**Background**

Survey firms map quarries, forests and power lines that lie far from any runway. Small multicopters can't stay up long enough, and launching a fixed-wing aircraft needs a cleared strip. These firms need an unmanned mapping aeroplane that takes off and lands vertically, then cruises on its wing.

**Goals**

- Take-off mass of 80 kg at most.
- Payload of up to 25 kg under the belly; energy for long flights may be traded against it.
- Cruise at 110 km/h for at least 4 hours with the mapping camera.
- Hover for at least 4 minutes in all per flight, with thrust of 1.5 times the weight in reserve for control.
- Withstand gusts of 3 g in cruise, and a touchdown at 1.5 m/s.
- Hold the camera steady, from level ahead to straight down.

**Constraints**

- Camera: the customers' own type, 1.1 kg, 230 mm long and 122 mm across at the lens. It must clear the ground by 100 mm in every position with the aircraft standing fully loaded.
- Assembled, it stands in a shelter 5 m wide and 4.5 m long with 2 m of headroom. Taken apart, no piece is longer than 3 m.
- Any main electric supply is 89 V nominal, to suit the operators' ground equipment.
- The crew arms and stops the aircraft from a place at least 0.75 m clear of every lifting rotor.
- Energy is replenished without opening the hull. Fuel, if any, stays apart from electrical contacts.
- Use on grass and gravel, from -10 to 40 °C.
- 60 aircraft a year. This is a middle-priced product: cost counts, but after safety.
- The maker is a light-aircraft workshop that machines, cuts, bends, welds, prints and forms plastics, and builds electronics. It buys in castings, mouldings, profiles and standard units. It does no composite laminating beyond taping seams.

The designer's answer:

**1. Two power sources, because hover and cruise ask for different things**

- Cruise: at a lift-to-drag ratio of about 8, drag is 785 / 8 = 98 N. At 30.6 m/s and a propeller efficiency of 0.7 that takes 4.3 kW. Four hours on lithium packs of 0.17 kWh/kg would need over 100 kg of battery, so cruise runs on petrol.
- Hover: 785 N for minutes only, which suits electric rotors.
- Tilting the rotors would save the drag of four idle propellers, but a tilt that sticks in transition loses the aircraft. I use four fixed lift rotors and one pusher.

**2. Booms that carry both rotors and tail**

A tractor engine would allow a plain tail, but puts exhaust and propeller ahead of the camera. With a pusher the tail needs booms, and the same booms carry the lift motors at 1,000 mm ahead of and behind the middle.

The booms stand 850 mm from the centre line. At the height of the lift rotors the pusher's disc reaches 220 mm sideways. The rear rotors come to 353 mm there, so 130 mm stays clear. Booms at 700 mm would let the discs cross.

**3. Lift drives**

- Each 40 in propeller lifts 196 N. With a figure of merit of 0.7 it takes 2.8 kW, or 9.9 N m at 2,700 rpm. The motor gives 10 N m rated and 18 N m peak. The steady margin is thin: 1%, on an assumed figure of merit. Whether the windings stand a whole hover at 40 °C isn't shown; their heating has to be worked out before release.
- At 3,600 rpm thrust rises by a factor of (3,600 / 2,700)² = 1.78.
- Two 12-cell packs in series give 89 V and 17 Ah. Hover draws about 150 A with the losses in motors and controllers, so 80% of the charge lasts 5.4 minutes. The peak of 360 A lies under the packs' 425 A for 10 s.

**4. Balance**

The packs weigh 8.8 kg and lie at x = 1,100 mm: 9.7 kg m. Engine and pusher, 5.1 kg at about -0.73 m, and tail, about 3 kg at -1.95 m, give 9.6 kg m the other way. Two plywood beams carry the packs out into the nose.

**5. Wing and booms as tubes**

- Main spar: 7075 tube, 50 x 1.2 mm, section modulus 2,190 mm³. At 3 g the lift outboard of the root is 884 N at 736 mm. Less the weight of wing, boom and drives, 455 N m remains: 208 MPa. A 30 mm tube of the same wall would see 605 MPa and yield.
- The lock hole lies 170 mm inside the 320 mm joint. There the nominal stress is about 104 MPa, and up to three times that at the hole's edge. At 90 mm it would be about 160 MPa, and the edge close to yield. This is the spot to watch.
- The spar socket takes over what the spar sheds. At the lock hole the joint carries 455 N m plus about 490 N x 170 mm, 538 N m in all; the spar keeps 455 x 150 / 320 = 213 N m, the socket 325 N m. On the 4,230 mm³ that its own 10 mm hole leaves, that makes 77 MPa, and up to 230 MPa at the edge. 6061 yields at about 240 MPa, so the socket is of 7075 as well.
- Booms: 6061 tube, 100 x 0.8 mm. A rotor at 350 N, 700 mm from the seam, gives 245 N m / 6,130 mm³ = 40 MPa, about 120 MPa at the screw holes. The boom bends 2 mm; a 50 mm tube would bend 15 mm.
- Full yaw raises one rotor of a boom by 150 N and lowers the other: 300 N m into the wing joint. The tail takes a share; I estimate 810 N as a couple between spar and dowel, 240 mm apart. The ribs on both sides of the joint are therefore 9 mm thick.

**6. Skins without laminating**

Injection tools for shells of this size don't pay at 60 a year. Vacuum-formed ASA needs only one tool face. The hull is 1.3 mm thick on plywood frames and two aluminium longerons. Skins of 0.7 mm (wing) and 0.6 mm (tail) would buckle alone, so bought foam cores, bonded to them, back most of their area.

**7. Control surfaces that grow with heat**

Each aileron is an ASA profile on a 6 mm rod. It is located at its middle; half its length grows 507 x 90e-6 x 20 = 0.9 mm at 40 °C, and each end has 2.5 mm free. At 110 km/h the hinge moment is at most about 573 Pa x 0.086 m² x 28 mm = 1.4 N m, against 3 N m rated from the servo.

The outer tail hinge rib has no slot for leads: none runs that far out, and a slot would open into the bush's seat.

**8. Petrol kept apart from contacts**

The hull behind the front tank frame is the fuel bay. A thin barrier and a rubber seal close that frame. Leads to the wings and the engine cross the bay unbroken. At each wing root a rubber seal grips them, as the open cable way would lead vapour to the power connector. Only the sealed valve, the level probe and two antennas have leads that end in the bay. Those of the antennas are moulded on and run unbroken through the barrier; the one on the hatch has about 0.45 m of slack, so that the hatch can be laid aside. Scoops and drains air the bay. The tank leaves through the stern once the firewall is off.

**9. Legs that slide**

Four 7075 legs, 5 mm thick, spring outward on low-friction strips, and the sliding damps them. This saves shock absorbers. It depends on ground that lets the feet slide.

**10. Camera mount**

Three direct-drive motors hang on four rubber dampers. The tilt axis runs through the camera's centre of mass within 1 mm, so its imbalance is about 0.01 N m. The tilt motor sits to one side of the roll axis: 0.16 kg at 54 mm is 0.085 N m. Both motors are rated 0.3 N m. In a 30° bank the camera, 44 mm ahead of the pan axis, asks 0.23 N m of a motor rated 0.6 N m; the arm and the roll motor behind that axis take off part of it. Heavier payloads use the same four screw pads.

**Making**

- Hull shells, hatch and skins: formed ASA, routed and drilled in jigs, with draft at the ends.
- Winglets, tail top, tank: rotationally moulded, as closed hollow bodies.
- Frames, trays, ribs, webs: laser-cut birch plywood, located by tabs or by the spars.
- Spars, sockets, booms: sawn aluminium tube, drilled in jigs. Sleeves and rings are turned.
- Legs, yokes, horns, gimbal brackets: laser-cut and bent aluminium.
- Motor pods, covers, fillers: sintered PA12. Boom tapers: printed ASA.
- Bought: motors, engine, propellers, servos, batteries, carbon tip and tail spars, foam cores, connectors.

**Assembly and service**

1. Tab trays and webs into the frames and bond them on the longerons.
2. Fit barrier, electrics and fuel valve, then sockets, root cores with their seals, and centre ribs.
3. Close with belly and deck. Slide in the tank; fit legs, battery bay and nose.
4. Hang the gimbal. Bolt the engine to its firewall on the bench, then fit both.
5. Build each wing on its spars, slide it in and lock it with one thumb screw. The power plug mates blind; its socket floats 1 mm, so only the spars carry load.
6. Plug in each boom's lead before the boom slides home. Fit the tail.
7. Check the directions of rotation and the stop loops. With the contactor's hold on, press the kill switch: the contactor must open. Then fit the propellers.

The wing and tail servos come out through screwed covers. The hinge rods are drawn out through a capped hole under the winglet or a hole in the boom's end.

**Check against the brief**

- 80 kg with 25 kg of payload: **missed**. The budget for the empty aircraft with gimbal was 58 kg. The pieces and cables add up to about 68.4 kg. That leaves 11.6 kg of fuel with the camera, or 14.6 kg of payload and fuel together without the gimbal. Plywood, formed plastic and aluminium cost this mass. With 25 kg it would weigh 90.4 kg before any fuel. I know no cheap cure, so I ask the buyer: will 14.6 kg do with the fuel included, or shall I work out a dearer airframe, of bought carbon parts throughout? The four pads would carry 25 kg at 3 g: 184 N a screw, with the load centred between them.
- 110 km/h for 4 hours: to be tested. At 0.5 kg/kWh, 11.6 kg lasts about 5.4 hours.
- Hover: 5.4 minutes and 1.78 times the weight by calculation; to be tested. There is no spare rotor: losing one loses the hover. For take-off, the flight controller therefore starts the lift only by radio, from outside a clear zone; nobody may be in that zone at landing either. The size of the zone is missing: how far the aircraft can fall to the side after losing a rotor has to be worked out.
- 3 g: to be tested, at the lock hole above all.
- Touchdown at 1.5 m/s: to be tested. With two thirds of the lift still on, I estimate 130 mm of travel. With none it is about 205 mm, and a lens that looks down touches. The flight controller therefore levels the camera before each landing; its lowest point then has 251 - 205 = 46 mm left. On ground that grips the feet the gear is stiff. The stress in the legs isn't shown for any of these cases, and must be calculated before the drop test.
- Camera clearance: to be tested under full load. It is 179 mm at the worst angle before the legs settle. I estimate 60 mm of settling on ice, which leaves about 119 mm. After a landing, friction can hold the feet further apart and the camera lower; with 19 mm to spare, that case needs its own sum.
- Camera pointing: met, 50° up to 130° down. Steadiness: to be tested.
- Shelter: met, 4.4 m wide, 3.86 m long, 1.70 m high.
- Longest piece: met, the fuselage at 2.55 m. Taking the booms and tail off means 24 small screws and four thumb screws, which is slow in the field.
- 89 V: met.
- Arming and stop: met, 0.89 m from the nearest disc, under the left wing tip. The kill switch has a third contact that closes when pressed and drops the contactor's hold past the flight controller. Without it the switch would stop only the engine until the flight controller registers the landing, a risk to the crew after a bad one. A broken lead still can't stop the rotors in flight. But if the third contact's own lead breaks, the switch can't stop them after a bad landing either. That risk is open: step 7 finds only a break that is there before the flight. I have to add a second lead to that contact, and have the flight controller watch both, before release. Pulling the arming plug doesn't drop the hold, so after a bad landing the crew must press the switch.
- Charging and fuelling from outside: met, through the charge socket and the dry-break fuelling valve in the left flank.
- Fuel apart from contacts: met in the layout. No antenna plug lies in the fuel bay, and seals part it from the avionics and from the power connectors at the wing roots. How tight they stay: to be tested.
- -10 to 40 °C: hinge float met; the rest to be tested.
- Grass and gravel: to be tested, as the feet may grip there instead of sliding. If the legs can't take that, they need shock absorbers that work without sliding.
- Cost: not costed; the parts list has to be priced first.

The model that follows doesn't have a lighter airframe; that waits for the buyer's answer. I won't release it before the clear zone and the heating of the lift motors are worked out, and the kill switch's third contact has its second lead, with both watched.

design.py (build123d, millimetres) builds the pieces and their assembly, and ends with product, the parts list, where each made piece names the folder of its shop programs. Its other words: bodies: what moves as one, the first standing still; joins: how the copies of a body hold; joints: a tree, each at 0 in the pose drawn; loops: pins that close a linkage; cables: drawn only; order: each copy with the way it comes from, and how far; show: about six seconds of the product at work; yearly: how many are made in a year; spec: the ratings, loads, sizes and flows of such a product; drives: what moves each axis; tools: tool points with their payload; balances: it walks, flies, swims or balances. Part 1 of 7:

FILE: design.py
"""Twin-boom VTOL mapping aircraft: four electric lift rotors, a petrol pusher, an inverted-V tail.

x points forward, y to the left wing, z up; the origin lies on the ground under the middle of the rotors.
"""
import functools
import math
from bisect import bisect
from collections import namedtuple

from build123d import *


# ---------------------------------------------------------------- main sizes
ROTOR_X, BOOM_Y, DATUM = 1000, 850, 925  # rotor axes; DATUM is the height of wing chord and boom axes
BOND = 0.15  # glue line
GLUED_BORE = 0.25  # added to a tube's diameter for the hole it is bonded in
PARTING = 0.08  # a formed shell ends this far from the plane where it is bonded or seated
SKIRT, HULL_PAST, PANEL_PAST = 10, 40, 14  # the inside of a shell, which is also its tool, runs on past the parting plane and the ends
PRESS = 0.08  # a plastic bush is this much larger than its hole
SEAM = 0.5  # gap round what comes off

# ---------------------------------------------------------------- fuselage
HULL_WALL = 1.3
STERN_X, NOSE_SEAM_X, NOSE_END_X, NOSE_TIP_X, KEEL = -548, 500, 1416, 1438, 584
HULL = [  # x, half width, top, chine height, bilge half width, bilge height, keel, bilge round, lean at the chine
    (-620, 132, 1010, DATUM, 96, KEEL, KEEL, 20, 0.05),
    (STERN_X, 146, 1020, DATUM, 108, KEEL, KEEL, 20, 0.05),
    (-340, 178, 1044, DATUM, 130, KEEL, KEEL, 24, 0.05),
    (-100, 200, 1068, DATUM, 134, KEEL, KEEL, 26, 0.05),
    (130, 208, 1088, DATUM, 134, KEEL, KEEL, 26, 0.05),
    (300, 210, 1095, DATUM, 132, KEEL, KEEL, 26, 0.05),
    (NOSE_SEAM_X, 208, 1088, DATUM, 130, KEEL, KEEL, 26, 0.05),
    (650, 204, 1078, 896, 122, 590, 582, 26, 0.08),
    (800, 197, 1060, 860, 114, 594, 582, 26, 0.12),
    (960, 184, 1029, 834, 104, 596, 580, 24, 0.17),
    (1070, 170, 1002, 820, 98, 598, 580, 18, 0.2),
    (1150, 155, 981, 811, 108, 656, 604, 12, 0.22),
    (1270, 120, 941, 804, 106, 770, 664, 6, 0.25),
    (1360, 78, 893, 803, 70, 784, 716, 4, 0.25),
    (NOSE_END_X, 38, 845, 803, 32, 788, 762, 3, 0.25),
    (NOSE_TIP_X, 12, 816, 803, 10, 796, 790, 1, 0.25),
]
HULL_STATIONS = (-485, -420, -340, -250, -160, -100, -20, 50, 110, 170, 235, 300, 360, 412, 472)
NOSE_STATIONS = (510, 550, 600, 650, 700, 750, 800, 850, 895, 935, 970, 1005, 1040, 1070, 1095, 1120, 1150, 1180, 1210, 1240, 1270, 1300, 1330, 1360, 1385, 1402)
HATCH_X, HATCH_WIDTH, HATCH_ROUND, HATCH_GAP = (-470, 290), 200, 2, 0.8
HATCH_SCREWS_X, HATCH_SCREWS_Y = (-320, -50, 220), 50  # along each side; across the two ends
NOSE_SCREWS_U = (0.3, 0.8, 1.3, 1.8)  # round the nose seam
NUT_PLATE, NUT_PLATE_HOLE, NUT_PLATE_ROUND = (28, 14, 4), 7, 4
# Foam seals are drawn at their free thickness, and lose about a third of it in their gaps
HATCH_FOAM, LEDGE_GAP, LEDGE_IN, LEDGE_OUT, HATCH_SPACER = 2, 1.4, 16, 14, (8, 1.3)  # the hatch lies on a ledge under the deck
NOSE_FOAM, NOSE_GAP, NOSE_GASKET = 3, 2, 12
STERN_FOAM, STERN_GAP = 1.5, 1
LEDGE_DEPTH = 2 * HULL_WALL + LEDGE_GAP  # of its underside, from the skin
NOSE_SCREW_X = NOSE_SEAM_X + NOSE_GAP + NUT_PLATE_HOLE
PROBE_Z, PROBE_D, PROBE_OUT = 803, 10, 196
ANTENNAS = {  # x, y, diameter at the foot and at the top, height
    "Link antenna": (-526, 0, 28, 26, 72), "Heading antenna": (50, 0, 18, 14, 16), "GNSS antenna": (412, 0, 48, 42, 17), "Video antenna": (955, -16, 24, 17, 56),
}
ANTENNA_STUD, VENT_D = 8, 8
VENTS = ((-432, 0.64), (-290, 1.74), (-238, 1.8), (-216, 1.96), (406, 1.7), (420, 1.85), (438, 1.95))  # x and place on each flank; the first is in the deck
PANEL_PARTS = {"Charge socket": (440, 1.2, 20), "Master switch": (385, 1.2, 12), "Fuelling valve": (-340, 1.45, 20)}  # x, place on the left flank, body
STOP_PARTS = {"Arming plug": (1830, 20), "Kill switch": (1895, 12)}  # y and body; under the left wing's tip, 0.9 m clear of the rotor discs
JOINER, POD_JOINER, JOINER_THICK, KEEL_STRIP = 24, 20, 0.5, (30, 1)  # strips that lap the seams of the shells from inside
CHINE_STRIPS, NOSE_STRIP_X, STUB_STRIP_X, POD_STRIP_X = ((-538, -424), (-416, -335), (400, 494)), (506, 1385), (-470, -305), (-2180, -1636)
DRAINS_X, DRAIN_Y, DRAIN_D, LIMBER = (-290, -140), 28, 12, 5  # open drains under the fuel bay, and the ways to them under the frames
SCOOPS = ((-190, 94, 1), (-510, 38, -1))  # x, y and the way it faces: on each side one blows air into the fuel bay, and one draws it out
SCOOP, SCOOP_HOLE, SCOOP_WALL = (12.5, 14, 30), 18, 1.2  # radius, and length from the hole to the mouth and to the closed end
# All the hull behind the front tank frame is the fuel bay. That frame runs out to the root cores and up to the hatch's seal, and a barrier shuts both its windows
BARRIER, BARRIER_LAP, CABLE_SEAL, CABLE_SEAL_Z = 0.5, 10, (160, 68, 2), 994
ROOT_SEAL = (154, 54, 2)  # shuts the cable way of each root core, on the side of the fuel bay
BARRIER_WAYS = {  # y, z and the diameter of each lead, which is threaded through the seal before its plug is crimped on
    "left minus": (50, 976, 8), "left plus": (34, 976, 8), "probe": (16, 976, 3), "valve": (-14, 976, 4), "throttle": (-24, 976, 4), "link antenna": (-34, 976, 3),
    "generator": (-44, 976, 6), "ignition": (-54, 976, 4), "strip antenna": (-64, 976, 2),
    "right minus": (50, 994, 8), "right plus": (34, 994, 8),
    "stop": (34, 1012, 4), "left signals": (18, 1012, 5), "heading antenna": (0, 1012, 3), "right signals": (-18, 1012, 5),
}

PLY, THICK_PLY, THIN_PLY = 4, 6, 3
STERN_FRAME_X, REAR_FRAME_X, TANK_FRAMES_X, FRONT_FRAME_X, NOSE_FRAME_X = STERN_X + STERN_GAP + THICK_PLY / 2, -420, (-227, 170), NOSE_SEAM_X - PLY / 2, 935
REAR_FRAME_BOND = 0.05  # the hull tapers here, so the glue line opens across the frame's edge
NOSE_CLEAR = 3  # round the nose frame, so that the batteries never lean on the shell
# The longerons lie on the belly. The pads are tapped bars inside them, so that the screws of yokes and gimbal clamp belly and longeron together
LONGERON, LONGERON_WALL, LONGERON_R, LONGERON_Y, LONGERON_X = (20, 30), 1.2, 2, 70, (STERN_X + STERN_GAP, NOSE_SEAM_X)
PAD, LEG_PAD_LENGTH, GIMBAL_PAD_LENGTH = (16, 10), 84, 20
LONGERON_Z = KEEL + HULL_WALL + 0.1
FLOOR_Z = LONGERON_Z + LONGERON[1]
TRAY_Z, TRAY_HALF, TAB, TAB_Y, TAB_PLAY = 860, 150, 40, 75, 0.25
ENGINE_TRAY_Z, ENGINE_TRAY_HALF, HOSE_Z = 936, 75, 952  # carries the fuel valve and its filter, right under the hatch
FRAME_HOSES = {"feed": 20, "filling": 100, "vent": -100}  # y at which each hose lies in a grommet of the rear tank frame; the feed has one in the rear frame too
WEB_Y, WEB_Z, WEB_TABS_Z = 140, (800, 990), (825, 950)
FIREWALL, FIREWALL_BOLTS, GROMMET_WALL = 2, ((60, 980), (124, 918), (114, 722), (38, 607)), 2  # a straight driver passes the engine to each bolt
FIREWALL_WAYS = {"fuel": (FRAME_HOSES["feed"], 928, 6), "throttle": (-22, 930, 4), "generator": (-66, 654, 6), "ignition": (-72, 690, 4)}  # y, z and the diameter of what passes
BEARER, BEARER_WINDOW = (184, 144, 9), 76  # doubles the firewall inside, where the engine mounts stand in it
# With the firewall off and its stopper out, the tank is lifted on the sills of the three rear frames and drawn out through the stern
TANK_LENGTH, TANK_WIDTHS, TANK_HEIGHT, TANK_WALL = 384, (184, 222), 272, 2.2  # 19 litres and room for them to expand
TANK_ROUNDS, TANK_END_ROUND, SILL_Z, TANK_PLAY = (45, 28), 20, 631, 2  # its lower and upper long edges
NECK_X, NECK_D, NECK_HEIGHT, NECK_BORE, NECK_WAY = -38, 46, 16, 34, 60  # the neck passes under the rear socket
CHOCK, CHOCK_Z = (60, 36, 34), 835  # foam between each spar web and the tank
TANK_VENT, BELLY_HOLE = (-265, -93), 16  # where the tank breathes through the belly
# The lift batteries lie far forward, on two beams, so that the centre of gravity is ahead of the neutral point at x = -44
BATTERY, BATTERY_X, BATTERY_Y, BATTERY_Z = (205, 92, 120), 1100, 48, 750
BEAM_Y, BEAM_Z, BEAM_ROOT_Z, BEAM_WINDOW = 98, (735, 815), (676, 842), 170  # heights at the ends and in the front frame
BATTERY_TRAY_END, BEAM_END, BEAM_TABS_X = BATTERY_X + 115, BATTERY_X + 122, (230, 390, 550, 710, 870, 1010, 1140)
BEAM_RISE, STOP_LAP = (BEAM_END - 50, 750), 30  # the beams' ends rise with the nose, and hold the stop ahead of the batteries in a half lap
STRAP, STRAP_THICK, TANK_STRAP_Y, BUCKLE = 20, 1.2, 40, (36, 26, 9)
NIPPLE_PITCH, LEVEL_PROBE = 11, (6, 275)  # from the middle of the stopper; diameter and length

# ---------------------------------------------------------------- legs, aluminium here
LEGS_X, LEG_THICK, LEG_WIDTH, LEG_SPLAY, FOOT_R, TOE, TOE_ROUND = (412, -362), 5, (100, 86), 20, 60, 36, 20
YOKE_THICK, YOKE_WIDTH, YOKE_FLAT, YOKE_R, YOKE_FLANGE, YOKE_BOLT_X = 8, 86, 78, 48, 66, 30
LEG_BOLTS, LEG_BOLT_X = (22, 54), 26  # down from the leg's top edge
SOLE, SOLE_WIDTH, SOLE_WRAP, SOLE_TOE = 2, 78, 35, 24  # the feet slide apart on these strips, so that the legs spring and the sliding damps them; the wrap is in degrees

# ---------------------------------------------------------------- wing
WING_WALL, STUB_BLEND, ROOT_BLEND = 0.7, 12, 10
FOAM_DENSITY, CORE_WAY, ROOT_CORE_Y, RIB_NOSE, SERVO_LEAD_X = 20, 16, 250, 16, 90  # kg/m3; bore for the leads
EDGE_R, ROOT_EDGE_R = 3, 5.5  # rounds of the trailing edges
ROOT_Y, TIP_Y = 420, 2000
WING_LEAD, WING_TRAIL = (296, 170), (-296, -222)  # x at ROOT_Y and TIP_Y
WING_UP, WING_LOW = 0.095, 0.045  # heights over and under the chord, as parts of it
FLARE_Y, FLARE_LEAD, FLARE_TRAIL, FLARE_UP, FLARE_LOW = 110, 150, 70, 0.6, 0.3  # the blend into the fuselage
ROOT_STATIONS = (FLARE_Y, 145, 180, 215, 250, 285, 320, 350, 375, 400)
SPAR_X, REAR_SPAR_X, TIP_SPAR_X, SPAR_Z, LOOM_X = 120, -120, 62, 8, -5
SPAR_D, SOCKET_D, REAR_SPAR_D, REAR_SOCKET_D, TIP_SPAR_D = 50, 55, 16, 20, 30
SPAR_ENGAGED, DOWEL_ENGAGED, SPAR_PLAY, LOCK_Y, LOCK_BOSS_D = 320, 100, 0.4, 250, 15.9
BOOM_RIB_Y, SPLICE_Y, AILERON_Y = 785, 1200, (945, 1965)
JOINT_PLY = 9  # the two ribs at each wing joint carry the boom's torque between spar and dowel, past the connector's window
PLUG, PLUG_ROUND, PLUG_FLOAT, FRAME_RIM = (66, 24, 18), 2, 1, 6  # blind-mate connector at the wing root; its socket floats in a frame, so that only the spars carry the wing
SKIN_SCREWS = {"Centre rib": (110, 180), "Root rib": (250,), "Splice rib": (160,), "Aileron servo rib": (185,), "Outer hinge rib": (90, 160)}  # ahead of the hinge line
SKIN_SCREW, SKIN_HOLE = (2, 6), 2.4  # they draw the upper skin down on the ribs while its bond sets, and stay in
SCREW_BLOCK = (10, 4, 8)  # takes each of them, bonded in a notch of the rib
WING_BAND_Y, WING_BAND, WING_BAND_U = 775, 6, (0.15, 0.9)  # the seam inboard of each boom is a band of tape
COMPASS, COMPASS_Y, LEAD_HOLE = (36, 22, 7), 1850, 5  # under the right wing's tip, a metre from the nearest lift current
WINGLET_FLAT, WINGLET_R, WINGLET_CANT, WINGLET_WALL = 80, 70, 62, 1.65
WINGLET = [  # run along the span, leading x, trailing x, upper and lower height as parts of the chord
    (0, WING_LEAD[1], WING_TRAIL[1], WING_UP, WING_LOW),
    (80, 156, -214, 0.084, 0.044),
    (125, 132, -208, 0.068, 0.04),
    (165, 84, -204, 0.054, 0.036),
    (215, 6, -204, 0.044, 0.034),
    (250, -66, -206, 0.05, 0.044),
    (272, -136, -208, 0.075, 0.075),
    (280, -176, -208, 0.14, 0.14),
]

# ---------------------------------------------------------------- tail
TAIL_WALL, TAIL_SLOPE, TAIL_SPAN, TAIL_HALF = 0.6, 48, 950, 0.05
TAIL_LEAD, TAIL_TRAIL = (-1842, -1810), (-2172, -2095)  # x on the boom axis and at TAIL_SPAN
TOP_R, TOP_STRAIGHT, TOP_WALL = 70, 45, 1.65
TAIL_SEAM_X, TAIL_END_X = -1590, -2228
FIN_BLEND, FIN_SEAM_X, POD_BAND, TAPE = 8, -1800, 8, 0.3  # the seams ahead of each panel and behind it are bands of tape
TAIL_SPAR_X, TAIL_SPAR_D, RUDDER_Y = -1892, 20, (68, 928)
STRIP_ANTENNA, STRIP_Y, STRIP_U = (440, 18, 3), 285, 0.24
TAIL_POD = [(TAIL_SEAM_X, 37.5), (FIN_SEAM_X, 37), (-2000, 35), (-2190, 31)]  # x and radius

# ---------------------------------------------------------------- booms
BOOM_D, BOOM_WALL, CORE_WALL = 100, 0.8, 0.8
BOOM_SEAMS, BOOM_ENDS, BOOM_TIP_X, TAPER_END_X = (300, -515), (1125, -1220), 1186, -1425
CORE_D, MID_BOOM_D, TAIL_CORE_D, MID_BOOM_START, TAIL_CORE_END, RINGS_X = 90, 75, 65, -1016, -1960, (-1072, -1185)  # two motor posts pin the mid boom
SLEEVE_IN, SLEEVE_BAND, SEAM_SCREW_X, SLEEVE_PLAY = 40, 20, 14, 0.3
SLEEVE_RELIEF = 8  # between its two rings of screws a sleeve is turned thin, so far to each side of the seam
BOOM_SCREW_TURNS, TAIL_SCREW_TURNS = (60, 120, 240, 300), (0, 90, 180, 270)
SADDLE_BORE, SADDLE_LENGTHS, LOOM_HOLE, DROP_HOLE = 84, (76, 36), 32, 28
POD_D, POD_Z, POD_WALL, SEAT_THICK = 128, (-56, 53), 1.4, 1.5
POD_ROUND, POD_BLEND = 26, 6  # the blend into the boom ends in a lip of one wall
ESC, ESC_X, ESC_SCREWS, ESC_GRIP, BOLT_RECESS = (128, 58, 28), 8, (48, 20), 20, 7
CHEEK, CHEEK_LIP = (140, 2), (2, 5)  # length and wall of the cheeks beside the speed controller; how far their lower edge stands out, and its height
BOOM_DRAIN_X = -1096
POST_D = 8  # tubes round the motor bolts keep them from crushing the boom
THUMB = (16, 26)
CORE_LINER, DROP_LINER, LINER_WALL = (33, 49), 12, 1.5  # liners keep the leads off the edges of the holes in the tubes
BOOM_CONNECTOR, SMALL_CONNECTOR = (30, 24, 30), (12, 14, 20)  # thread, length of the socket's body and of the plug
BAR_RIM = 6  # of the bar that holds a socket in a sleeve

# ---------------------------------------------------------------- lift drives
MOTOR_D, MOTOR_HEIGHT, MOTOR_BOLTS, HUB_BOLTS, HUB_THICK, CLAMP_THICK = 152, 88, 70, 31, 16, 4  # base 4 x M5 on 70, hub 4 x M4 on 31
MOTOR_Z, PILOT, BELL_WINDOWS, BELL_WINDOW = POD_Z[1] + SEAT_THICK, 10, 10, (16, 6)
TEETH, MAGNETS, STACK_Z, STACK_R, BEARING, BEARINGS_Z = 36, 42, (26, 62), (50, 68), (15, 32, 9), (4, 58)
LIFT_BLADE = [  # radius, chord, thickness, pitch angle, lead of the nose
    (16, 40, 13, 0, 20), (60, 38, 11, 12, 19), (110, 62, 9, 21, 25), (165, 86, 8, 20, 30), (230, 82, 7, 16, 29),
    (310, 66, 5.5, 13, 23), (400, 46, 4, 10, 15), (470, 30, 3, 8.5, 8), (508, 12, 2, 8, -2),
]
ROTORS = {  # x, y, 1 for anticlockwise from above, angle at rest
    "front left": (ROTOR_X, BOOM_Y, -1, 7), "front right": (ROTOR_X, -BOOM_Y, 1, 2),
    "rear left": (-ROTOR_X, BOOM_Y, 1, 8), "rear right": (-ROTOR_X, -BOOM_Y, -1, 9),
}

# ---------------------------------------------------------------- engine
CRANK_Z, ENGINE_MOUNT, ENGINE_BOLTS, PUSHER_FACE, PUSHER_HUB, PUSHER_BOLTS = 790, 25, 50, -305, 26, 44  # mount 4 x M6 on 100; hub 10 pilot, 6 x M5
MOUNT_D, MOUNT_NECK, MOUNT_SLEEVE, REBOUND, MOUNT_WASHER = 30, 20, 10, 8, 2
MOUNT_SQUEEZE, REBOUND_SQUEEZE = 3, 1  # both rubbers are drawn free; the sleeve is so much shorter, which presses them on the firewall with 200 N
IGNITION, IGNITION_Z = (0, 0, 70, 50, 26), 660  # outside on the firewall, under the engine, so that no plug lead enters the fuel bay
CYLINDERS_X, EXHAUST_Y, EXHAUST_Z, EXHAUST_BOLT_X = (-170, -150), 98, 58, 17
CARB_X, THROTTLE_Y, THROTTLE_Z, AIRBOX_Z, BRACKET_THICK, BRACKET_BOLTS = -150, -42, 100, 142, 2.5, ((-98, 62), (-68, 62))
PUSHER_BLADE = [(20, 48, 22, 0, 24), (70, 44, 19, 22, 22), (130, 62, 14, 23.5, 28), (200, 74, 11, 16, 31), (270, 78, 8, 12, 33), (330, 66, 5, 9.5, 27), (360, 30, 3, 9, 9)]  # 14 in of pitch
PUSHER_ANGLE = 10
CASE_HALF, MOUNT_PLATE, MUFFLER, PLUG_CAP_Y = 40, 6, (110, 56, 56), 200
EXHAUST_GASKET, MUFFLER_FLANGE, MUFFLER_WAY, LOCK_WASHER = 1, 8, 11, (5.4, 9, 1.8)  # the screws seat on the flange, down tubes through the can

# ---------------------------------------------------------------- control surfaces and their linkage
FLAP_CHORD, FLAP_WALL, FLAP_SHROUD, FLAP_END_GAP, HINGE_D, BUSH_D = 85, 0.8, 5, 3.5, 6, 8
BUSH_FLANGE, END_PLAY = 1, 0.4  # two bushes in the servo rib locate a surface at its middle; each end is free to grow by 2.5 toward its bush
ARM, LINK, EYE_WIDTH, LINK_PLAY, ARM_THICK, HORN_THICK = 30, 60, 4, 0.15, 3, 2  # a parallelogram: the surface turns as the servo does
SERVO, SERVO_LUG_Z, SERVO_HOLES = (40, 20, 38), 11, ((-14, 34), (-5, 5))  # standard 40 x 20 case, holes 48 x 10
SERVO_STRIP = (7, 18, 3)  # takes the two screws of a servo's lug
HORN_FOOT, HORN_R = (-42, -10, 32), 2
HORN_SCREW, HORN_SCREWS, HORN_HOLE, HORN_PILOT = (2.9, 13), ((-32, -16), 8), 3.2, 2.2  # behind the hinge, and to each side of the surface's middle
FILLER_FRONT, FILLER_LENGTH = -11, 48  # a block fills the surface under the horn, takes its screws and is bonded to both walls
TONGUE_R, NOTCH = 7.5, (9.5, PLY + 2 * BUSH_FLANGE + END_PLAY)  # the servo rib reaches into a notch of the surface and carries its middle hinge
COLLAR, COLLAR_AT = (12, 8), 70  # a hinge rod goes in dry, and the set screw of a collar, bonded in a second notch, holds it
ROD_WAY, ROD_OUT, ROD_CAP = 7, (145, 92), 16  # it is drawn out through a capped hole under the winglet, or the boom's end; how far it reaches past the surface
SERVO_BAY, COVER_X, COVER_HALF, COVER_THICK, COVER_SCREW = ((37, 103), 32), (28, 116), 55, 1.4, (70, 48)  # ahead of the hinge and along it; the servo comes out here
AILERON_TRAVEL, RUDDER_TRAVEL, THROTTLE_TRAVEL = 20, 25, 37.5

# ---------------------------------------------------------------- gimbal
PAN_X, TILT_X, CAMERA_Z, GIMBAL_PLATE, GIMBAL_SPACER, DAMPER = 65, 109, 322, 3, 28, (22, 36)  # the tilt axis runs through the centre of mass of camera and lens
GIMBAL_BOLTS_X, DAMPERS_X, DAMPER_Y, GIMBAL_LOOM = (-80, 312), (-10, 268), 55, (218, 16)
PAN_MOTOR, ROLL_MOTOR = (90, 72, 44), (56, 24, 30)  # diameter, height, circle of 4 x M3
GIMBAL_WAY, PAN_RANGE, ROLL_RANGE, TILT_RANGE = 12, (-150, 150), (-85, 85), (-130, 50)  # the tilt swings 90 each way from looking 40 down; further up the lens would meet the pan motor
BOOT = (8, 10, 40)  # bore, tip and length of the boot in which the leads enter the roll axis
PAN_ARM_X, PAN_ARM_THICK, PAN_ARM_WIDTH, PAN_ARM_R, PAN_ARM_ROUND = -62, 4, 58, 6, 20
FORK_HALF, FORK_HEIGHT, FORK_END_X, FORK_R, FORK_ROUND = 66, 84, 143, 24, 12
CAMERA, LENS_D, LENS_END, HOOD_D, CRADLE_BOLTS = (-97, 21, 78, 90), 102, 131, 122, ((-40, 12), 34)

# ---------------------------------------------------------------- electrics
BOARD, BOARD_AT, BOARD_CORNER, BOARD_HOLE_IN, BOARD_SPACER = (146, 90, 1.6), (254, -95), 3, 4.5, 6
BOARD_PLUGS = {  # the middle of each connector on the power board
    "generator": (-46, 37), "left backup": (-29, 37), "right backup": (-12, 37), "relay": (3, 37), "stop": (18.5, 37), "contactor": (33, 37), "valve": (47, 37),
    "ignition": (-45, -37), "servos": (-15, -37), "controller": (15, -37), "payload": (45, -37),
}
BUS_BAR, BUS_X, BUS_Y, BUS_PITCH, INSULATOR = (124, 16, 5), 252, (85, 128), 26, (16, 20)
BUS_COVER, BUS_COVER_WALL, BUS_COVER_SLOT, BUS_COVER_FEET = (132, 104, 42), 1.2, 11, (-52, 52)
TRAY_HOLE, TRAY_WINDOWS = (335, 0, 24), ((220, -95, 56), (290, -95, 56), (250, 5, 36), (252, 106, 64), (400, -85, 48), (400, 112, 44), (470, -90, 30), (470, 5, 30))  # x, y, diameter
UNITS = {  # x, y, length, width, height of what is screwed to the avionics tray
    "Flight controller": (250, 5, 90, 50, 30), "Data radio": (400, -85, 80, 56, 22),
    "Main fuse": (405, 35, 70, 30, 26), "Contactor": (400, 112, 60, 60, 62), "Drive relay": (405, -18, 60, 36, 36),
}
GENERATOR_CONTROLLER = (600, 0, 90, 70, 34)  # on the battery tray, ahead of the fuel barrier
FUEL_VALVE, BARB = (0, 0, 70, 30, 34), (6, 12)  # lies across the engine tray; diameter and length of its hose barbs
BACKUP, BACKUP_AT = (40, 76, 36), (870, 46)
EAR, EAR_THICK = 6, 2.5


# ================================================================ lofted surfaces
def steps(a, b, count):
    return [a + (b - a) * k / count for k in range(count + 1)]


def blend(rows, s):
    """The row at s, on curves that pass through the given rows and never overshoot them."""
    k = min(max(bisect([r[0] for r in rows], s) - 1, 0), len(rows) - 2)
    rate = lambda i, j: (rows[i + 1][j] - rows[i][j]) / (rows[i + 1][0] - rows[i][0])

    def slope(i, j):
        p, q = rate(max(i - 1, 0), j), rate(min(i, len(rows) - 2), j)
        return 2 * p * q / (p + q) if p * q > 0 else 0

    h = rows[k + 1][0] - rows[k][0]
    t = (s - rows[k][0]) / h
    return [(1 + 2 * t) * (1 - t) ** 2 * rows[k][j] + t * (1 - t) ** 2 * h * slope(k, j)
            + t * t * (3 - 2 * t) * rows[k + 1][j] + t * t * (t - 1) * h * slope(k + 1, j) for j in range(1, len(rows[0]))]


def bezier(points, t):
    while len(points) > 1:
        points = [a + (b - a) * t for a, b in zip(points, points[1:])]
    return points[0]


class Surface:
    """A skin: point(s, u) runs round the section at station s; axis(s) is square to that section."""

    def __init__(self, point, runs, axis):
        self.point, self.runs, self.axis = point, runs, axis

    def tangent(self, s, u):
        low, high, here = self.runs[0][0], self.runs[-1][-1], self.point(s, u)
        sides = [(self.point(s, u + e) - here).normalized() * math.copysign(1, e) for e in (-1e-4, 1e-4) if low <= u + e <= high]
        return sum(sides[1:], sides[0]).normalized()

    def along(self, s, u):
        return (self.point(s + 0.2, u) - self.point(s - 0.2, u)).normalized()

    def inward(self, s, u):
        along = self.along(s, u)
        return along.cross(self.tangent(s, u)).normalized() * math.copysign(1, along.dot(self.axis(s)))

    def inset(self, s, u, wall):
        """The point of the same section that lies one wall under the skin."""
        if not wall:
            return self.point(s, u)
        step, along = self.inward(s, u) * wall, self.along(s, u)
        return self.point(s, u) + step - along * (step.dot(self.axis(s)) / along.dot(self.axis(s)))

    def curves(self, s, wall=0):
        return [[self.inset(s, u, wall) for u in run] for run in self.runs]


def spline(points):
    return Edge.make_line(*points) if len(points) == 2 else Edge.make_spline(points, parameters=list(range(len(points))))


def outline(curves, corners=()):
    """A closed wire: splines through each list of points, then straight through the corners back to the start."""
    path = [curves[-1][-1], *corners, curves[0][0]]
    return Wire([*map(spline, curves), *(Edge.make_line(a, b) for a, b in zip(path, path[1:]) if (a - b).length > 1e-4)])


def skirted(curves, down, depth):
    """A half section, carried on past its parting plane with draft, as it lies on the forming tool."""
    a, b = curves[0][0], curves[-1][-1]
    out = (b - a).normalized() * (0.08 * depth)
    return outline(curves, [b + down * depth + out, a + down * depth - out])


def slab(x=(-3000, 3000), y=(-3000, 3000), z=(-3000, 3000)):
    return Solid.make_box(x[1] - x[0], y[1] - y[0], z[1] - z[0], Plane((x[0], y[0], z[0])))


X, Y, Z = Vector(1, 0, 0), Vector(0, 1, 0), Vector(0, 0, 1)


def hull_point(x, u):
    """Left half of the fuselage: u 0 to 1 from the spine to the chine, 2 the flank's foot, 3 the bilge's end, 4 the keel."""
    half, top, chine, bilge_y, bilge_z, keel, round_, lean = blend(HULL, x)
    spine, edge, bilge, middle = Vector(x, 0, top), Vector(x, half, chine), Vector(x, bilge_y, bilge_z), Vector(x, 0, keel)
    if u <= 1:
        rise = 0.55 * (top - chine)
        return bezier([spine, spine + Y * (0.52 * half), edge + Vector(0, -lean * rise, rise), edge], u)
    drop = (chine - bilge_z) / 2
    belly = edge - Vector(0, lean * drop, drop)
    foot, floor = bilge + (belly - bilge).normalized() * round_, bilge + (middle - bilge).normalized() * round_
    run = min(int(u), 3)
    return bezier({1: [edge, belly, foot], 2: [foot, bilge, floor], 3: [floor, middle]}[run], u - run)


hull = Surface(hull_point, [steps(0, 1, 8), steps(1, 2, 4), steps(2, 3, 4), [3, 4]], lambda x: -X)


def flipped(points):
    return [Vector(p.X, -p.Y, p.Z) for p in reversed(points)]


def foil(lead, trail, height, u, edge=EDGE_R):
    """Half an aerofoil as (x, z): u 0 to 1 from the nose to the straight tail wedge's end, 1 to 2 round the trailing edge."""
    naca = lambda t: 2.969 * math.sqrt(t) - 1.26 * t - 3.516 * t**2 + 2.843 * t**3 - 1.015 * t**4
    wedge = math.atan(1.85 * height)
    if not 0 <= u <= 2:  # straight on past the chord plane
        return (lead, 3.04 * height * (lead - trail) * u) if u < 0 else (trail, edge * (math.pi / 2 - wedge) * (2 - u))
    if u > 1:
        turn = wedge + (math.pi / 2 - wedge) * (u - 1)
        return trail + edge * (1 - math.sin(turn)), edge * math.cos(turn)
    chord, t = lead - trail - edge * (1 - math.sin(wedge)), u * u
    full = naca(1.05 * t) if t < 0.714 else naca(0.7497) * (1 - t) / 0.286
    return lead - chord * t, height * chord * full + edge * math.cos(wedge) * (1 - (1 - min(t / 0.714, 1)) ** 2)


FOIL_RUNS = [steps(0, 1, 18), steps(1, 2, 3)]


def between(ends, t):
    return ends[0] + (ends[1] - ends[0]) * t


def wing_row(y):
    """Leading x, trailing x, upper and lower height of the left wing."""
    t = (y - ROOT_Y) / (TIP_Y - ROOT_Y)
    return between(WING_LEAD, t), between(WING_TRAIL, t), WING_UP, WING_LOW


def root_row(y):
    """The same for the centre wing, which flares out toward the fuselage."""
    (lead, trail, up, low), flare = wing_row(y), (max(ROOT_Y - y, 0) / (ROOT_Y - FLARE_Y)) ** 2.5
    edge = EDGE_R + (ROOT_EDGE_R - EDGE_R) * math.tanh(max(ROOT_Y - y, 0) / 50)
    return lead + FLARE_LEAD * flare, trail - FLARE_TRAIL * flare, up * (1 + FLARE_UP * flare), low * (1 + FLARE_LOW * flare), edge


def tail_row(y):
    return between(TAIL_LEAD, y / TAIL_SPAN), between(TAIL_TRAIL, y / TAIL_SPAN), TAIL_HALF, TAIL_HALF


def panel(row, side):
    """The upper (1) or lower (-1) face of a flying surface whose chord plane is z = 0 and whose span is y."""
    def point(y, u):
        lead, trail, up, low, *edge = row(y)
        x, z = foil(lead, trail, up if side > 0 else low, u, *edge)
        return Vector(x, y, side * z)
    return Surface(point, [steps(-0.012, 1, 18), steps(1, 2.3, 4)], lambda y: -Y * side)


def cranked(spine, row):
    """A whole aerofoil along a spine that bends about x: u 0 to 2 over the top, on to 4 back underneath."""
    def point(s, u):
        (at, along), (lead, trail, up, low) = spine(s), row(s)
        x, z = foil(lead, trail, up, u) if u <= 2 else foil(lead, trail, low, 4 - u)
        return at + X * x + X.cross(along) * (z if u <= 2 else -z)
    return Surface(point, [*FOIL_RUNS, *([4 - u for u in reversed(run)] for run in reversed(FOIL_RUNS))], lambda s: -spine(s)[1])


def bent_line(s, flat, radius, angle):
    """Place and direction at s on a line along y that curls up through angle after a flat run."""
    turn = min(max(s - flat, 0) / radius, math.radians(abs(angle)))
    up = math.copysign(1, angle)
    along = Vector(0, math.cos(turn), up * math.sin(turn))
    at = Vector(0, min(s, flat) + radius * math.sin(turn), up * radius * (1 - math.cos(turn)))
    return at + along * max(s - flat - radius * turn, 0), along


SLOPE = math.radians(TAIL_SLOPE)
TOP_FLAT = BOOM_Y - (TAIL_SPAN + TOP_STRAIGHT) * math.cos(SLOPE) - TOP_R * math.sin(SLOPE)
TOP_Z = DATUM + (TAIL_SPAN + TOP_STRAIGHT) * math.sin(SLOPE) + TOP_R * (1 - math.cos(SLOPE))
TOP_RUN = TOP_FLAT + TOP_R * SLOPE + TOP_STRAIGHT


def top_spine(s):
    at, along = bent_line(abs(s), TOP_FLAT, TOP_R, -TAIL_SLOPE)
    return (at, along) if s >= 0 else (Vector(0, -at.Y, at.Z), Vector(0, along.Y, -along.Z))


winglet = cranked(lambda s: bent_line(s, WINGLET_FLAT, WINGLET_R, WINGLET_CANT), lambda s: blend(WINGLET, s))
tail_top = cranked(top_spine, lambda s: tail_row(TAIL_SPAN))


def closed_body(surface, stations, wall=0):
    wires = []
    for s in stations:
        curves = surface.curves(s, wall)
        curves[0][0] = curves[-1][-1] = (curves[0][0] + curves[-1][-1]) / 2
        wires.append(outline(curves))
    return Solid.make_loft(wires)


def panel_body(row, side, stations, wall, depth):
    return Solid.make_loft([skirted(panel(row, side).curves(y, wall), -Z * side, depth) for y in stations])


def round_body(profile, side, depth, y=0):
    """Half a body of revolution about x from its (x, radius) edges, with a skirt under its parting plane."""
    edges = [e.moved(Location((0, y, 0))) for e in profile]
    a, b = edges[0] @ 0, edges[-1] @ 1
    ends = [b, Vector(b.X, y, 0), Vector(a.X, y, 0), a]
    face = Face(Wire([*edges, *(Edge.make_line(p, q) for p, q in zip(ends, ends[1:]) if (p - q).length > 1e-6)]))
    half = Solid.revolve(face, 180 * side, Axis((0, y, 0), (1, 0, 0)))
    return half.fuse(*(Solid.extrude(f, -Z * side * depth) for f in (face, face.mirror(Plane.XZ.offset(-y))))).clean()


def blended(body, others, radius, side):
    """Half bodies as one, with fillets where they meet; it ends on the parting plane."""
    whole = body
    for other in others:
        whole = whole.fuse(other)
    whole &= slab(z=sorted((side * 0.025, side * 1000)))
    on = lambda shape, p: min(face.distance_to(p) for face in shape.faces()) < 0.01
    return whole.solid().fillet(radius, [e for e in whole.edges() if abs((e @ 0.5).Z) > 0.05 and on(body, e @ 0.5) and any(on(other, e @ 0.5) for other in others)])


@functools.cache
def hull_body(side, wall=0, depth=6, past=2):
    """Deck (1) or belly (-1) of the middle fuselage, about the chord plane."""
    wires = []
    for x in (STERN_X - past, *HULL_STATIONS, NOSE_SEAM_X + past):
        top, flank, bilge, floor = [[p - Z * DATUM for p in run] for run in hull.curves(x, wall)]
        curves = [flipped(top) + top[1:]] if side > 0 else [flank, bilge, [floor[0], *flipped(floor[:1])], flipped(bilge), flipped(flank)]
        wires.append(skirted(curves, -Z * side, depth))
    return Solid.make_loft(wires)


@functools.cache
def mid_body(side, wall=0, depth=6, past=2):
    """The same with both wing roots."""
    root = panel_body(root_row, side, [*ROOT_STATIONS, ROOT_Y + min(past, PANEL_PAST)], wall, depth + 1)
    return blended(hull_body(side, wall, depth, past), [root, root.mirror(Plane.XZ)], ROOT_BLEND + wall, side)


@functools.cache
def nose_body(wall=0, depth=6):
    """Left half of the nose."""
    stations = [NOSE_SEAM_X - PANEL_PAST - wall, *NOSE_STATIONS, NOSE_END_X + 6 + wall]
    return Solid.make_loft([skirted(hull.curves(x, wall), -Y, depth) for x in stations])


@functools.cache
def wing_body(side, wall=0, depth=6, past=2):
    """Half of the left wing with its boom stubs."""
    stub = [Edge.make_line((BOOM_SEAMS[0] + past, BOOM_D / 2 - wall), (BOOM_SEAMS[1] - past, BOOM_D / 2 - wall))]
    wing = panel_body(wing_row, side, steps(ROOT_Y - past, TIP_Y + past, 12), wall, depth)
    return blended(wing, [round_body(stub, side, depth + 1, BOOM_Y)], STUB_BLEND + wall, side)


def pod_flank(wall, past):
    (x0, r0), *rows = TAIL_POD
    return Edge.make_spline([Vector(x0 + past, r0 - wall), *(Vector(x, r - wall) for x, r in rows)])


@functools.cache
def tail_body(side, wall=0, depth=6, past=2):
    """Half of a tail panel with the boom's end."""
    x1, r1 = TAIL_POD[-1]
    dome = Edge.make_ellipse(x1 - TAIL_END_X - wall, r1 - wall, Plane((x1, 0, 0)), 90, 180)
    fin = panel_body(tail_row, side, steps(0, TAIL_SPAN + past, 8), wall, depth)
    return blended(fin, [round_body([pod_flank(wall, past), dome], side, depth + 1)], FIN_BLEND + wall, side)


# ================================================================ layout
def at(origin, z=Z, x=None):
    z = Vector(z).normalized()
    x = Vector(x) if x is not None else X if abs(z.X) < 0.9 else Z
    return Location(Plane(origin, x_dir=x - z * x.dot(z), z_dir=z))


def other_side(v):
    v = Vector(v)
    return Vector(v.X, -v.Y, v.Z)


def pair(place, flip="y"):
    """A place on the left and its mirror image on the right, for a piece that is symmetric along its own axis flip."""
    p = Plane(place)
    return [place, at(other_side(p.origin), other_side(p.z_dir) * (-1 if flip == "z" else 1), other_side(p.x_dir) * (-1 if flip == "x" else 1))]


def sides(places, flip="y"):
    """All the left places, then all the right ones."""
    return [pair(p, flip)[k] for k in (0, 1) for p in places]


def circle(diameter, count, start=45):
    return [(diameter / 2 * math.cos(a), diameter / 2 * math.sin(a)) for a in (math.radians(start + 360 * k / count) for k in range(count))]


def corners(x, y):
    return [(x, y), (-x, y), (-x, -y), (x, -y)]


# A drilled hole: its mouth, the way out of it, its diameter (the thread's, if tapped) and its depth.
Bore = namedtuple("Bore", "mouth out d depth tapped", defaults=(False,))


def drills(bores):
    return [Solid.make_cylinder(b.d / 2, b.depth + 3, Plane(Vector(b.mouth) + Vector(b.out) * 3, z_dir=-Vector(b.out))) for b in bores]


def radial(x, turn, radius, d, depth, tapped=False):
    """A hole in a tube that lies along x; turn is measured from z toward y."""
    out = Vector(0, math.sin(math.radians(turn)), math.cos(math.radians(turn)))
    return Bore(X * x + out * radius, out, d, depth, tapped)


def across(x, z, radius, d):
    """A hole along y through both walls of a tube that lies along x."""
    return Bore(Vector(x, radius, z), Y, d, 2 * radius + 1)


def shifted(bores, by):
    return [b._replace(mouth=b.mouth + Vector(by)) for b in bores]


def mirrored(bores):
    return [b._replace(mouth=other_side(b.mouth), out=other_side(b.out)) for b in bores]


def solve(rises, low, high):
    """Where a rising function passes zero."""
    for _ in range(30):
        low, high = ((low + high) / 2, high) if rises((low + high) / 2) < 0 else (low, (low + high) / 2)
    return low


def on_hull(x, u, d, side=1):
    bore = Bore(hull.point(x, u), -hull.inward(x, u), d, HULL_WALL + 3)
    return bore if side > 0 else mirrored([bore])[0]


@functools.cache
def spine_u(x, y):
    return solve(lambda u: hull.point(x, u).Y - abs(y), 0, 1)


def on_spine(x, y, d):
    return on_hull(x, spine_u(x, abs(y)), d, 1 if y >= 0 else -1)


def under_skin(x, u, way, rim, wall=HULL_WALL):
    """The plane inside the hull at (x, u) on which a flat piece with these rim points just clears the curve of a wall."""
    plane = Plane(at(hull.point(x, u), -hull.inward(x, u), way))
    along, around = (hull.point(x + 1, u) - plane.origin), (hull.point(x, u + 0.001) - plane.origin) * 1000

    def depth(point):
        s, v = x, u
        for _ in range(4):
            here = hull.inset(s, abs(v), wall)
            here = plane.to_local_coords(here if v >= 0 else other_side(here))
            step = plane.x_dir * (point.X - here.X) + plane.y_dir * (point.Y - here.Y)
            s, v = s + step.X, v + (step - along * step.X).dot(around) / around.dot(around)
        return here.Z - point.Z

    return plane.location * Pos(0, 0, min(depth(Vector(point)) for point in rim) - 0.02)


def nut_plate_place(x, u, way, wall):
    """Under the skin at a screw, with the plate's far end toward way."""
    half_length, half_width = NUT_PLATE[0] / 2, NUT_PLATE[1] / 2
    rim = [(NUT_PLATE_HOLE + dx, dy) for k in (0, 1.2, NUT_PLATE_ROUND) for dx, dy in corners(half_length - k, half_width - (NUT_PLATE_ROUND - math.sqrt(k * (2 * NUT_PLATE_ROUND - k))))]
    return under_skin(x, u, way, rim, wall) * Pos(NUT_PLATE_HOLE, 0, -NUT_PLATE[2] / 2)


CHORD_PLANE = Pos(0, 0, DATUM)
BOOM = Pos(0, BOOM_Y, DATUM)
TAIL = at((0, BOOM_Y, DATUM), (0, -math.sin(SLOPE), -math.cos(SLOPE)), X)  # y along the span, z toward the inner face
ENGINE = Pos(STERN_X - FIREWALL - ENGINE_MOUNT, 0, CRANK_Z)
PUSHER = ENGINE * at((PUSHER_FACE, 0, 0), -X, -Z) * Rot(0, 0, -PUSHER_ANGLE)
THROTTLE = ENGINE * Pos(CARB_X, THROTTLE_Y, THROTTLE_Z)

HATCH_SIDE_SCREWS = [(x, HATCH_WIDTH / 2 - NUT_PLATE_HOLE) for x in HATCH_SCREWS_X]
HATCH_END_SCREWS = [(HATCH_X[0] + NUT_PLATE_HOLE, HATCH_SCREWS_Y), (HATCH_X[1] - NUT_PLATE_HOLE, HATCH_SCREWS_Y)]
HATCH_HOLES = [on_spine(x, side * y, 4.5) for side in (1, -1) for x, y in HATCH_SIDE_SCREWS + HATCH_END_SCREWS]
NOSE_HOLES = [on_hull(NOSE_SCREW_X, u, 4.5) for u in NOSE_SCREWS_U]
NOSE_NUT_SEATS = sides([nut_plate_place(NOSE_SCREW_X, u, -X, HULL_WALL + 0.1) for u in NOSE_SCREWS_U])
ANTENNA_HOLES = {name: on_spine(x, y, ANTENNA_STUD + BOND) for name, (x, y, *_) in ANTENNAS.items()}
PANEL_HOLES = {name: on_hull(x, u, d + GLUED_BORE) for name, (x, u, d) in PANEL_PARTS.items()}
STOP_U = {name: solve(lambda u: LOOM_X - panel(wing_row, -1).point(y, u).X, 0, 1) for name, (y, _) in STOP_PARTS.items()}
STOP_HOLES = {name: Bore(panel(wing_row, -1).point(y, STOP_U[name]), -panel(wing_row, -1).inward(y, STOP_U[name]), d + GLUED_BORE, 3) for name, (y, d) in STOP_PARTS.items()}
COMPASS_U = solve(lambda u: LOOM_X - panel(wing_row, -1).point(COMPASS_Y, u).X, 0, 1)
COMPASS_HOLE = Bore(panel(wing_row, -1).point(COMPASS_Y, COMPASS_U), -panel(wing_row, -1).inward(COMPASS_Y, COMPASS_U), LEAD_HOLE, 3)
VENT_HOLES = [[on_hull(x, u, VENT_D, side) for x, u in VENTS] for side in (1, -1)]
LOCK_U = solve(lambda u: SPAR_X - panel(root_row, 1).point(LOCK_Y, u).X, 0, 1)
LOCK_Z = panel(root_row, 1).point(LOCK_Y, LOCK_U).Z
LEG_PADS = [(x, y) for x in LEGS_X for y in (LONGERON_Y, -LONGERON_Y)]
GIMBAL_PADS = [(x, y) for x in GIMBAL_BOLTS_X for y in (LONGERON_Y, -LONGERON_Y)]
STERN_BOLTS = [(side * y, z) for y, z in FIREWALL_BOLTS for side in (1, -1)]
MOTOR_HOLES, HUB_HOLES, PUSHER_HOLES = circle(MOTOR_BOLTS, 4), circle(HUB_BOLTS, 4), circle(PUSHER_BOLTS, 6, 30)

DECK_HOLES = [*shifted([ANTENNA_HOLES["Link antenna"], ANTENNA_HOLES["GNSS antenna"], *(side[0] for side in VENT_HOLES)], -Z * DATUM),
              *(Bore(Vector(SPAR_X, y, LOCK_Z), Z, math.ceil(LOCK_BOSS_D), 6) for y in (LOCK_Y, -LOCK_Y))]
BELLY_HOLES = shifted([*(Bore(Vector(x + dx, y, KEEL), -Z, 6.6, 5) for x, y in LEG_PADS for dx in (YOKE_BOLT_X, -YOKE_BOLT_X)),
                       *(Bore(Vector(x, y, KEEL), -Z, 4.5, 5) for x, y in GIMBAL_PADS),
                       *(Bore(Vector(x, y, KEEL), -Z, DRAIN_D, 5) for x in DRAINS_X for y in (DRAIN_Y, -DRAIN_Y)),
                       *(Bore(Vector(x, side * y, KEEL), -Z, SCOOP_HOLE, 5) for x, y, _ in SCOOPS for side in (1, -1)),
                       *(Bore(Vector(x, y, KEEL), -Z, BELLY_HOLE, 5) for x, y in (GIMBAL_LOOM, TANK_VENT)), *PANEL_HOLES.values(), *(b for side in VENT_HOLES for b in side[1:])], -Z * DATUM)
LEFT_BELLY_HOLES, RIGHT_BELLY_HOLES = ([b for b in BELLY_HOLES if b.mouth.Y * side > 0] for side in (1, -1))
HATCH_BORES = shifted([*HATCH_HOLES, ANTENNA_HOLES["Heading antenna"]], -Z * DATUM)
LEDGE_HOLES = [b._replace(mouth=b.mouth - b.out * (LEDGE_DEPTH - HULL_WALL) - Z * DATUM) for b in HATCH_HOLES]
RIGHT_NOSE_HOLES = [*mirrored(NOSE_HOLES), ANTENNA_HOLES["Video antenna"]]


def seam_holes(seam, way, radius, turns, d=4.5, depth=4):
    """The ring of screw holes on the side way of a boom seam."""
    return [radial(seam + way * SEAM_SCREW_X, turn, radius, d, depth) for turn in turns]


def stub_holes(side):
    holes = [b for seam, way in zip(BOOM_SEAMS, (-1, 1)) for b in seam_holes(seam, way, BOOM_D / 2, BOOM_SCREW_TURNS)]
    return shifted([b for b in holes if b.out.Z * side > 0], Y * BOOM_Y)


def pod_holes(side):
    screws = seam_holes(TAIL_SEAM_X, -1, MID_BOOM_D / 2, [turn - TAIL_SLOPE for turn in TAIL_SCREW_TURNS])
    return [*(b for b in screws if b.out.Z * side > 0), Bore(FIN.hinge(-TAIL_POD[2][1]), -FIN.along, ROD_WAY, 5)]


STRIP_HOLE = Bore(panel(tail_row, -1).point(STRIP_Y - STRIP_ANTENNA[0] / 2 + 25, STRIP_U), -panel(tail_row, -1).inward(STRIP_Y, STRIP_U), LEAD_HOLE, 3)


def post_holes(rotor, radius, posts):
    return [Bore(Vector(rotor + x, y, up * math.sqrt(radius**2 - (abs(y) - POST_D / 2) ** 2)), Z * up, POST_D + GLUED_BORE, 11) for x, y in posts for up in (1, -1)]

def boom_holes(seam, way):
    """In the front (1) or rear (-1) boom: seam screws, thumb screw, motor posts and the way for the controller's leads."""
    radius, rotor = BOOM_D / 2, way * ROTOR_X
    return [*seam_holes(seam, way, radius, (*BOOM_SCREW_TURNS, 0)),
            *(radial(rotor, turn, radius, DROP_HOLE, 6) for turn in (0, 180)),
            *post_holes(rotor, radius, MOTOR_HOLES)]


Tube = namedtuple("Tube", "d wall start end holes chamfer", defaults=((), 0))
SADDLE_D = CORE_D - 2 * CORE_WALL - SLEEVE_PLAY
SPAR_END = SPLICE_Y + 10
FRONT_BOOM = Tube(BOOM_D, BOOM_WALL, BOOM_SEAMS[0] + SEAM, BOOM_ENDS[0], boom_holes(BOOM_SEAMS[0], 1))
BOOM_DRAIN = radial(BOOM_DRAIN_X, 180, BOOM_D / 2, VENT_D, 3)
REAR_BOOM = Tube(BOOM_D, BOOM_WALL, BOOM_ENDS[1], BOOM_SEAMS[1] - SEAM, [*boom_holes(BOOM_SEAMS[1], -1), BOOM_DRAIN])
MID_BOOM = Tube(MID_BOOM_D, BOOM_WALL, TAIL_SEAM_X + SEAM, MID_BOOM_START,
                seam_holes(TAIL_SEAM_X, 1, MID_BOOM_D / 2, TAIL_SCREW_TURNS) + post_holes(-ROTOR_X, MID_BOOM_D / 2, MOTOR_HOLES[1:3]))
BOOM_CORE = Tube(CORE_D, CORE_WALL, BOOM_SEAMS[1] + SLEEVE_BAND + BOND, BOOM_SEAMS[0] - SLEEVE_BAND - BOND,
                 [across(x, SPAR_Z, CORE_D / 2, d) for x, d in ((SPAR_X, SPAR_D + GLUED_BORE), (REAR_SPAR_X, REAR_SPAR_D + GLUED_BORE), (LOOM_X, LOOM_HOLE))])
TAIL_CORE = Tube(TAIL_CORE_D, CORE_WALL, TAIL_CORE_END, TAIL_SEAM_X - SLEEVE_BAND - BOND, [across(TAIL_SPAR_X, 0, TAIL_CORE_D / 2, TAIL_SPAR_D + GLUED_BORE)])
SPAR_SOCKET = Tube(SOCKET_D, round((SOCKET_D - SPAR_D - SPAR_PLAY) / 2, 1), -ROOT_Y + SEAM, ROOT_Y - SEAM, [radial(y, 0, SOCKET_D / 2, 10.1, 5) for y in (LOCK_Y, -LOCK_Y)])
REAR_SOCKET = Tube(REAR_SOCKET_D, round((REAR_SOCKET_D - REAR_SPAR_D - SPAR_PLAY) / 2, 1), -ROOT_Y + SEAM, ROOT_Y - SEAM)
WING_SPAR = Tube(SPAR_D, 1.2, ROOT_Y - SPAR_ENGAGED, SPAR_END, [radial(LOCK_Y, 0, SPAR_D / 2, 6.2, 5)], 0.8)
REAR_SPAR = Tube(REAR_SPAR_D, 1.5, ROOT_Y - DOWEL_ENGAGED, AILERON_Y[0] + 10, chamfer=0.8)
TIP_SPAR = Tube(TIP_SPAR_D, 1, AILERON_Y[0] - 20, TIP_Y + 50)
TAIL_SPAR = Tube(TAIL_SPAR_D, 1, -TAIL_CORE_D / 2, TAIL_SPAN + 35)
MOTOR_POST = Tube(POST_D, 1, POD_Z[0] + BOLT_RECESS, POD_Z[1])


def sleeve_holes(radius, turns, thumb):
    ring = [radial(way * SEAM_SCREW_X, turn, radius, 4, 7, True) for way in (1, -1) for turn in turns]
    return ring + [radial(SEAM_SCREW_X, 0, radius, 4, 7, True)] * thumb


# A sleeve's diameter in the boom and in the shell, the seat of its core, the bore under the screws, the bore and length of its spigot, its holes.
Sleeve = namedtuple("Sleeve", "d shell seat band spigot reach holes")
BOOM_SLEEVE_D, TAIL_SLEEVE_D = (d - 2 * BOOM_WALL - SLEEVE_PLAY for d in (BOOM_D, MID_BOOM_D))
BOOM_SLEEVE = Sleeve(BOOM_SLEEVE_D, BOOM_D - 2 * WING_WALL - SLEEVE_PLAY, CORE_D + SLEEVE_PLAY, 89, 95.5, 72, sleeve_holes(BOOM_SLEEVE_D / 2, BOOM_SCREW_TURNS, 1))
TAIL_SLEEVE = Sleeve(TAIL_SLEEVE_D, MID_BOOM_D - 2 * TAIL_WALL - SLEEVE_PLAY, TAIL_CORE_D + SLEEVE_PLAY, 64, 70.5, 48, sleeve_holes(TAIL_SLEEVE_D / 2, TAIL_SCREW_TURNS, 0))
MAIN_SADDLE_HOLE, REAR_SADDLE_HOLE = (across(0, SPAR_Z, SADDLE_D / 2, d + GLUED_BORE) for d in (SPAR_D, REAR_SPAR_D))

ARM_FACE = EYE_WIDTH / 2 + LINK_PLAY  # from the middle of the pushrod
SERVO_FACE = ARM_FACE + 2 * ARM_THICK
LUG_FACE = SERVO_FACE + SERVO_LUG_Z
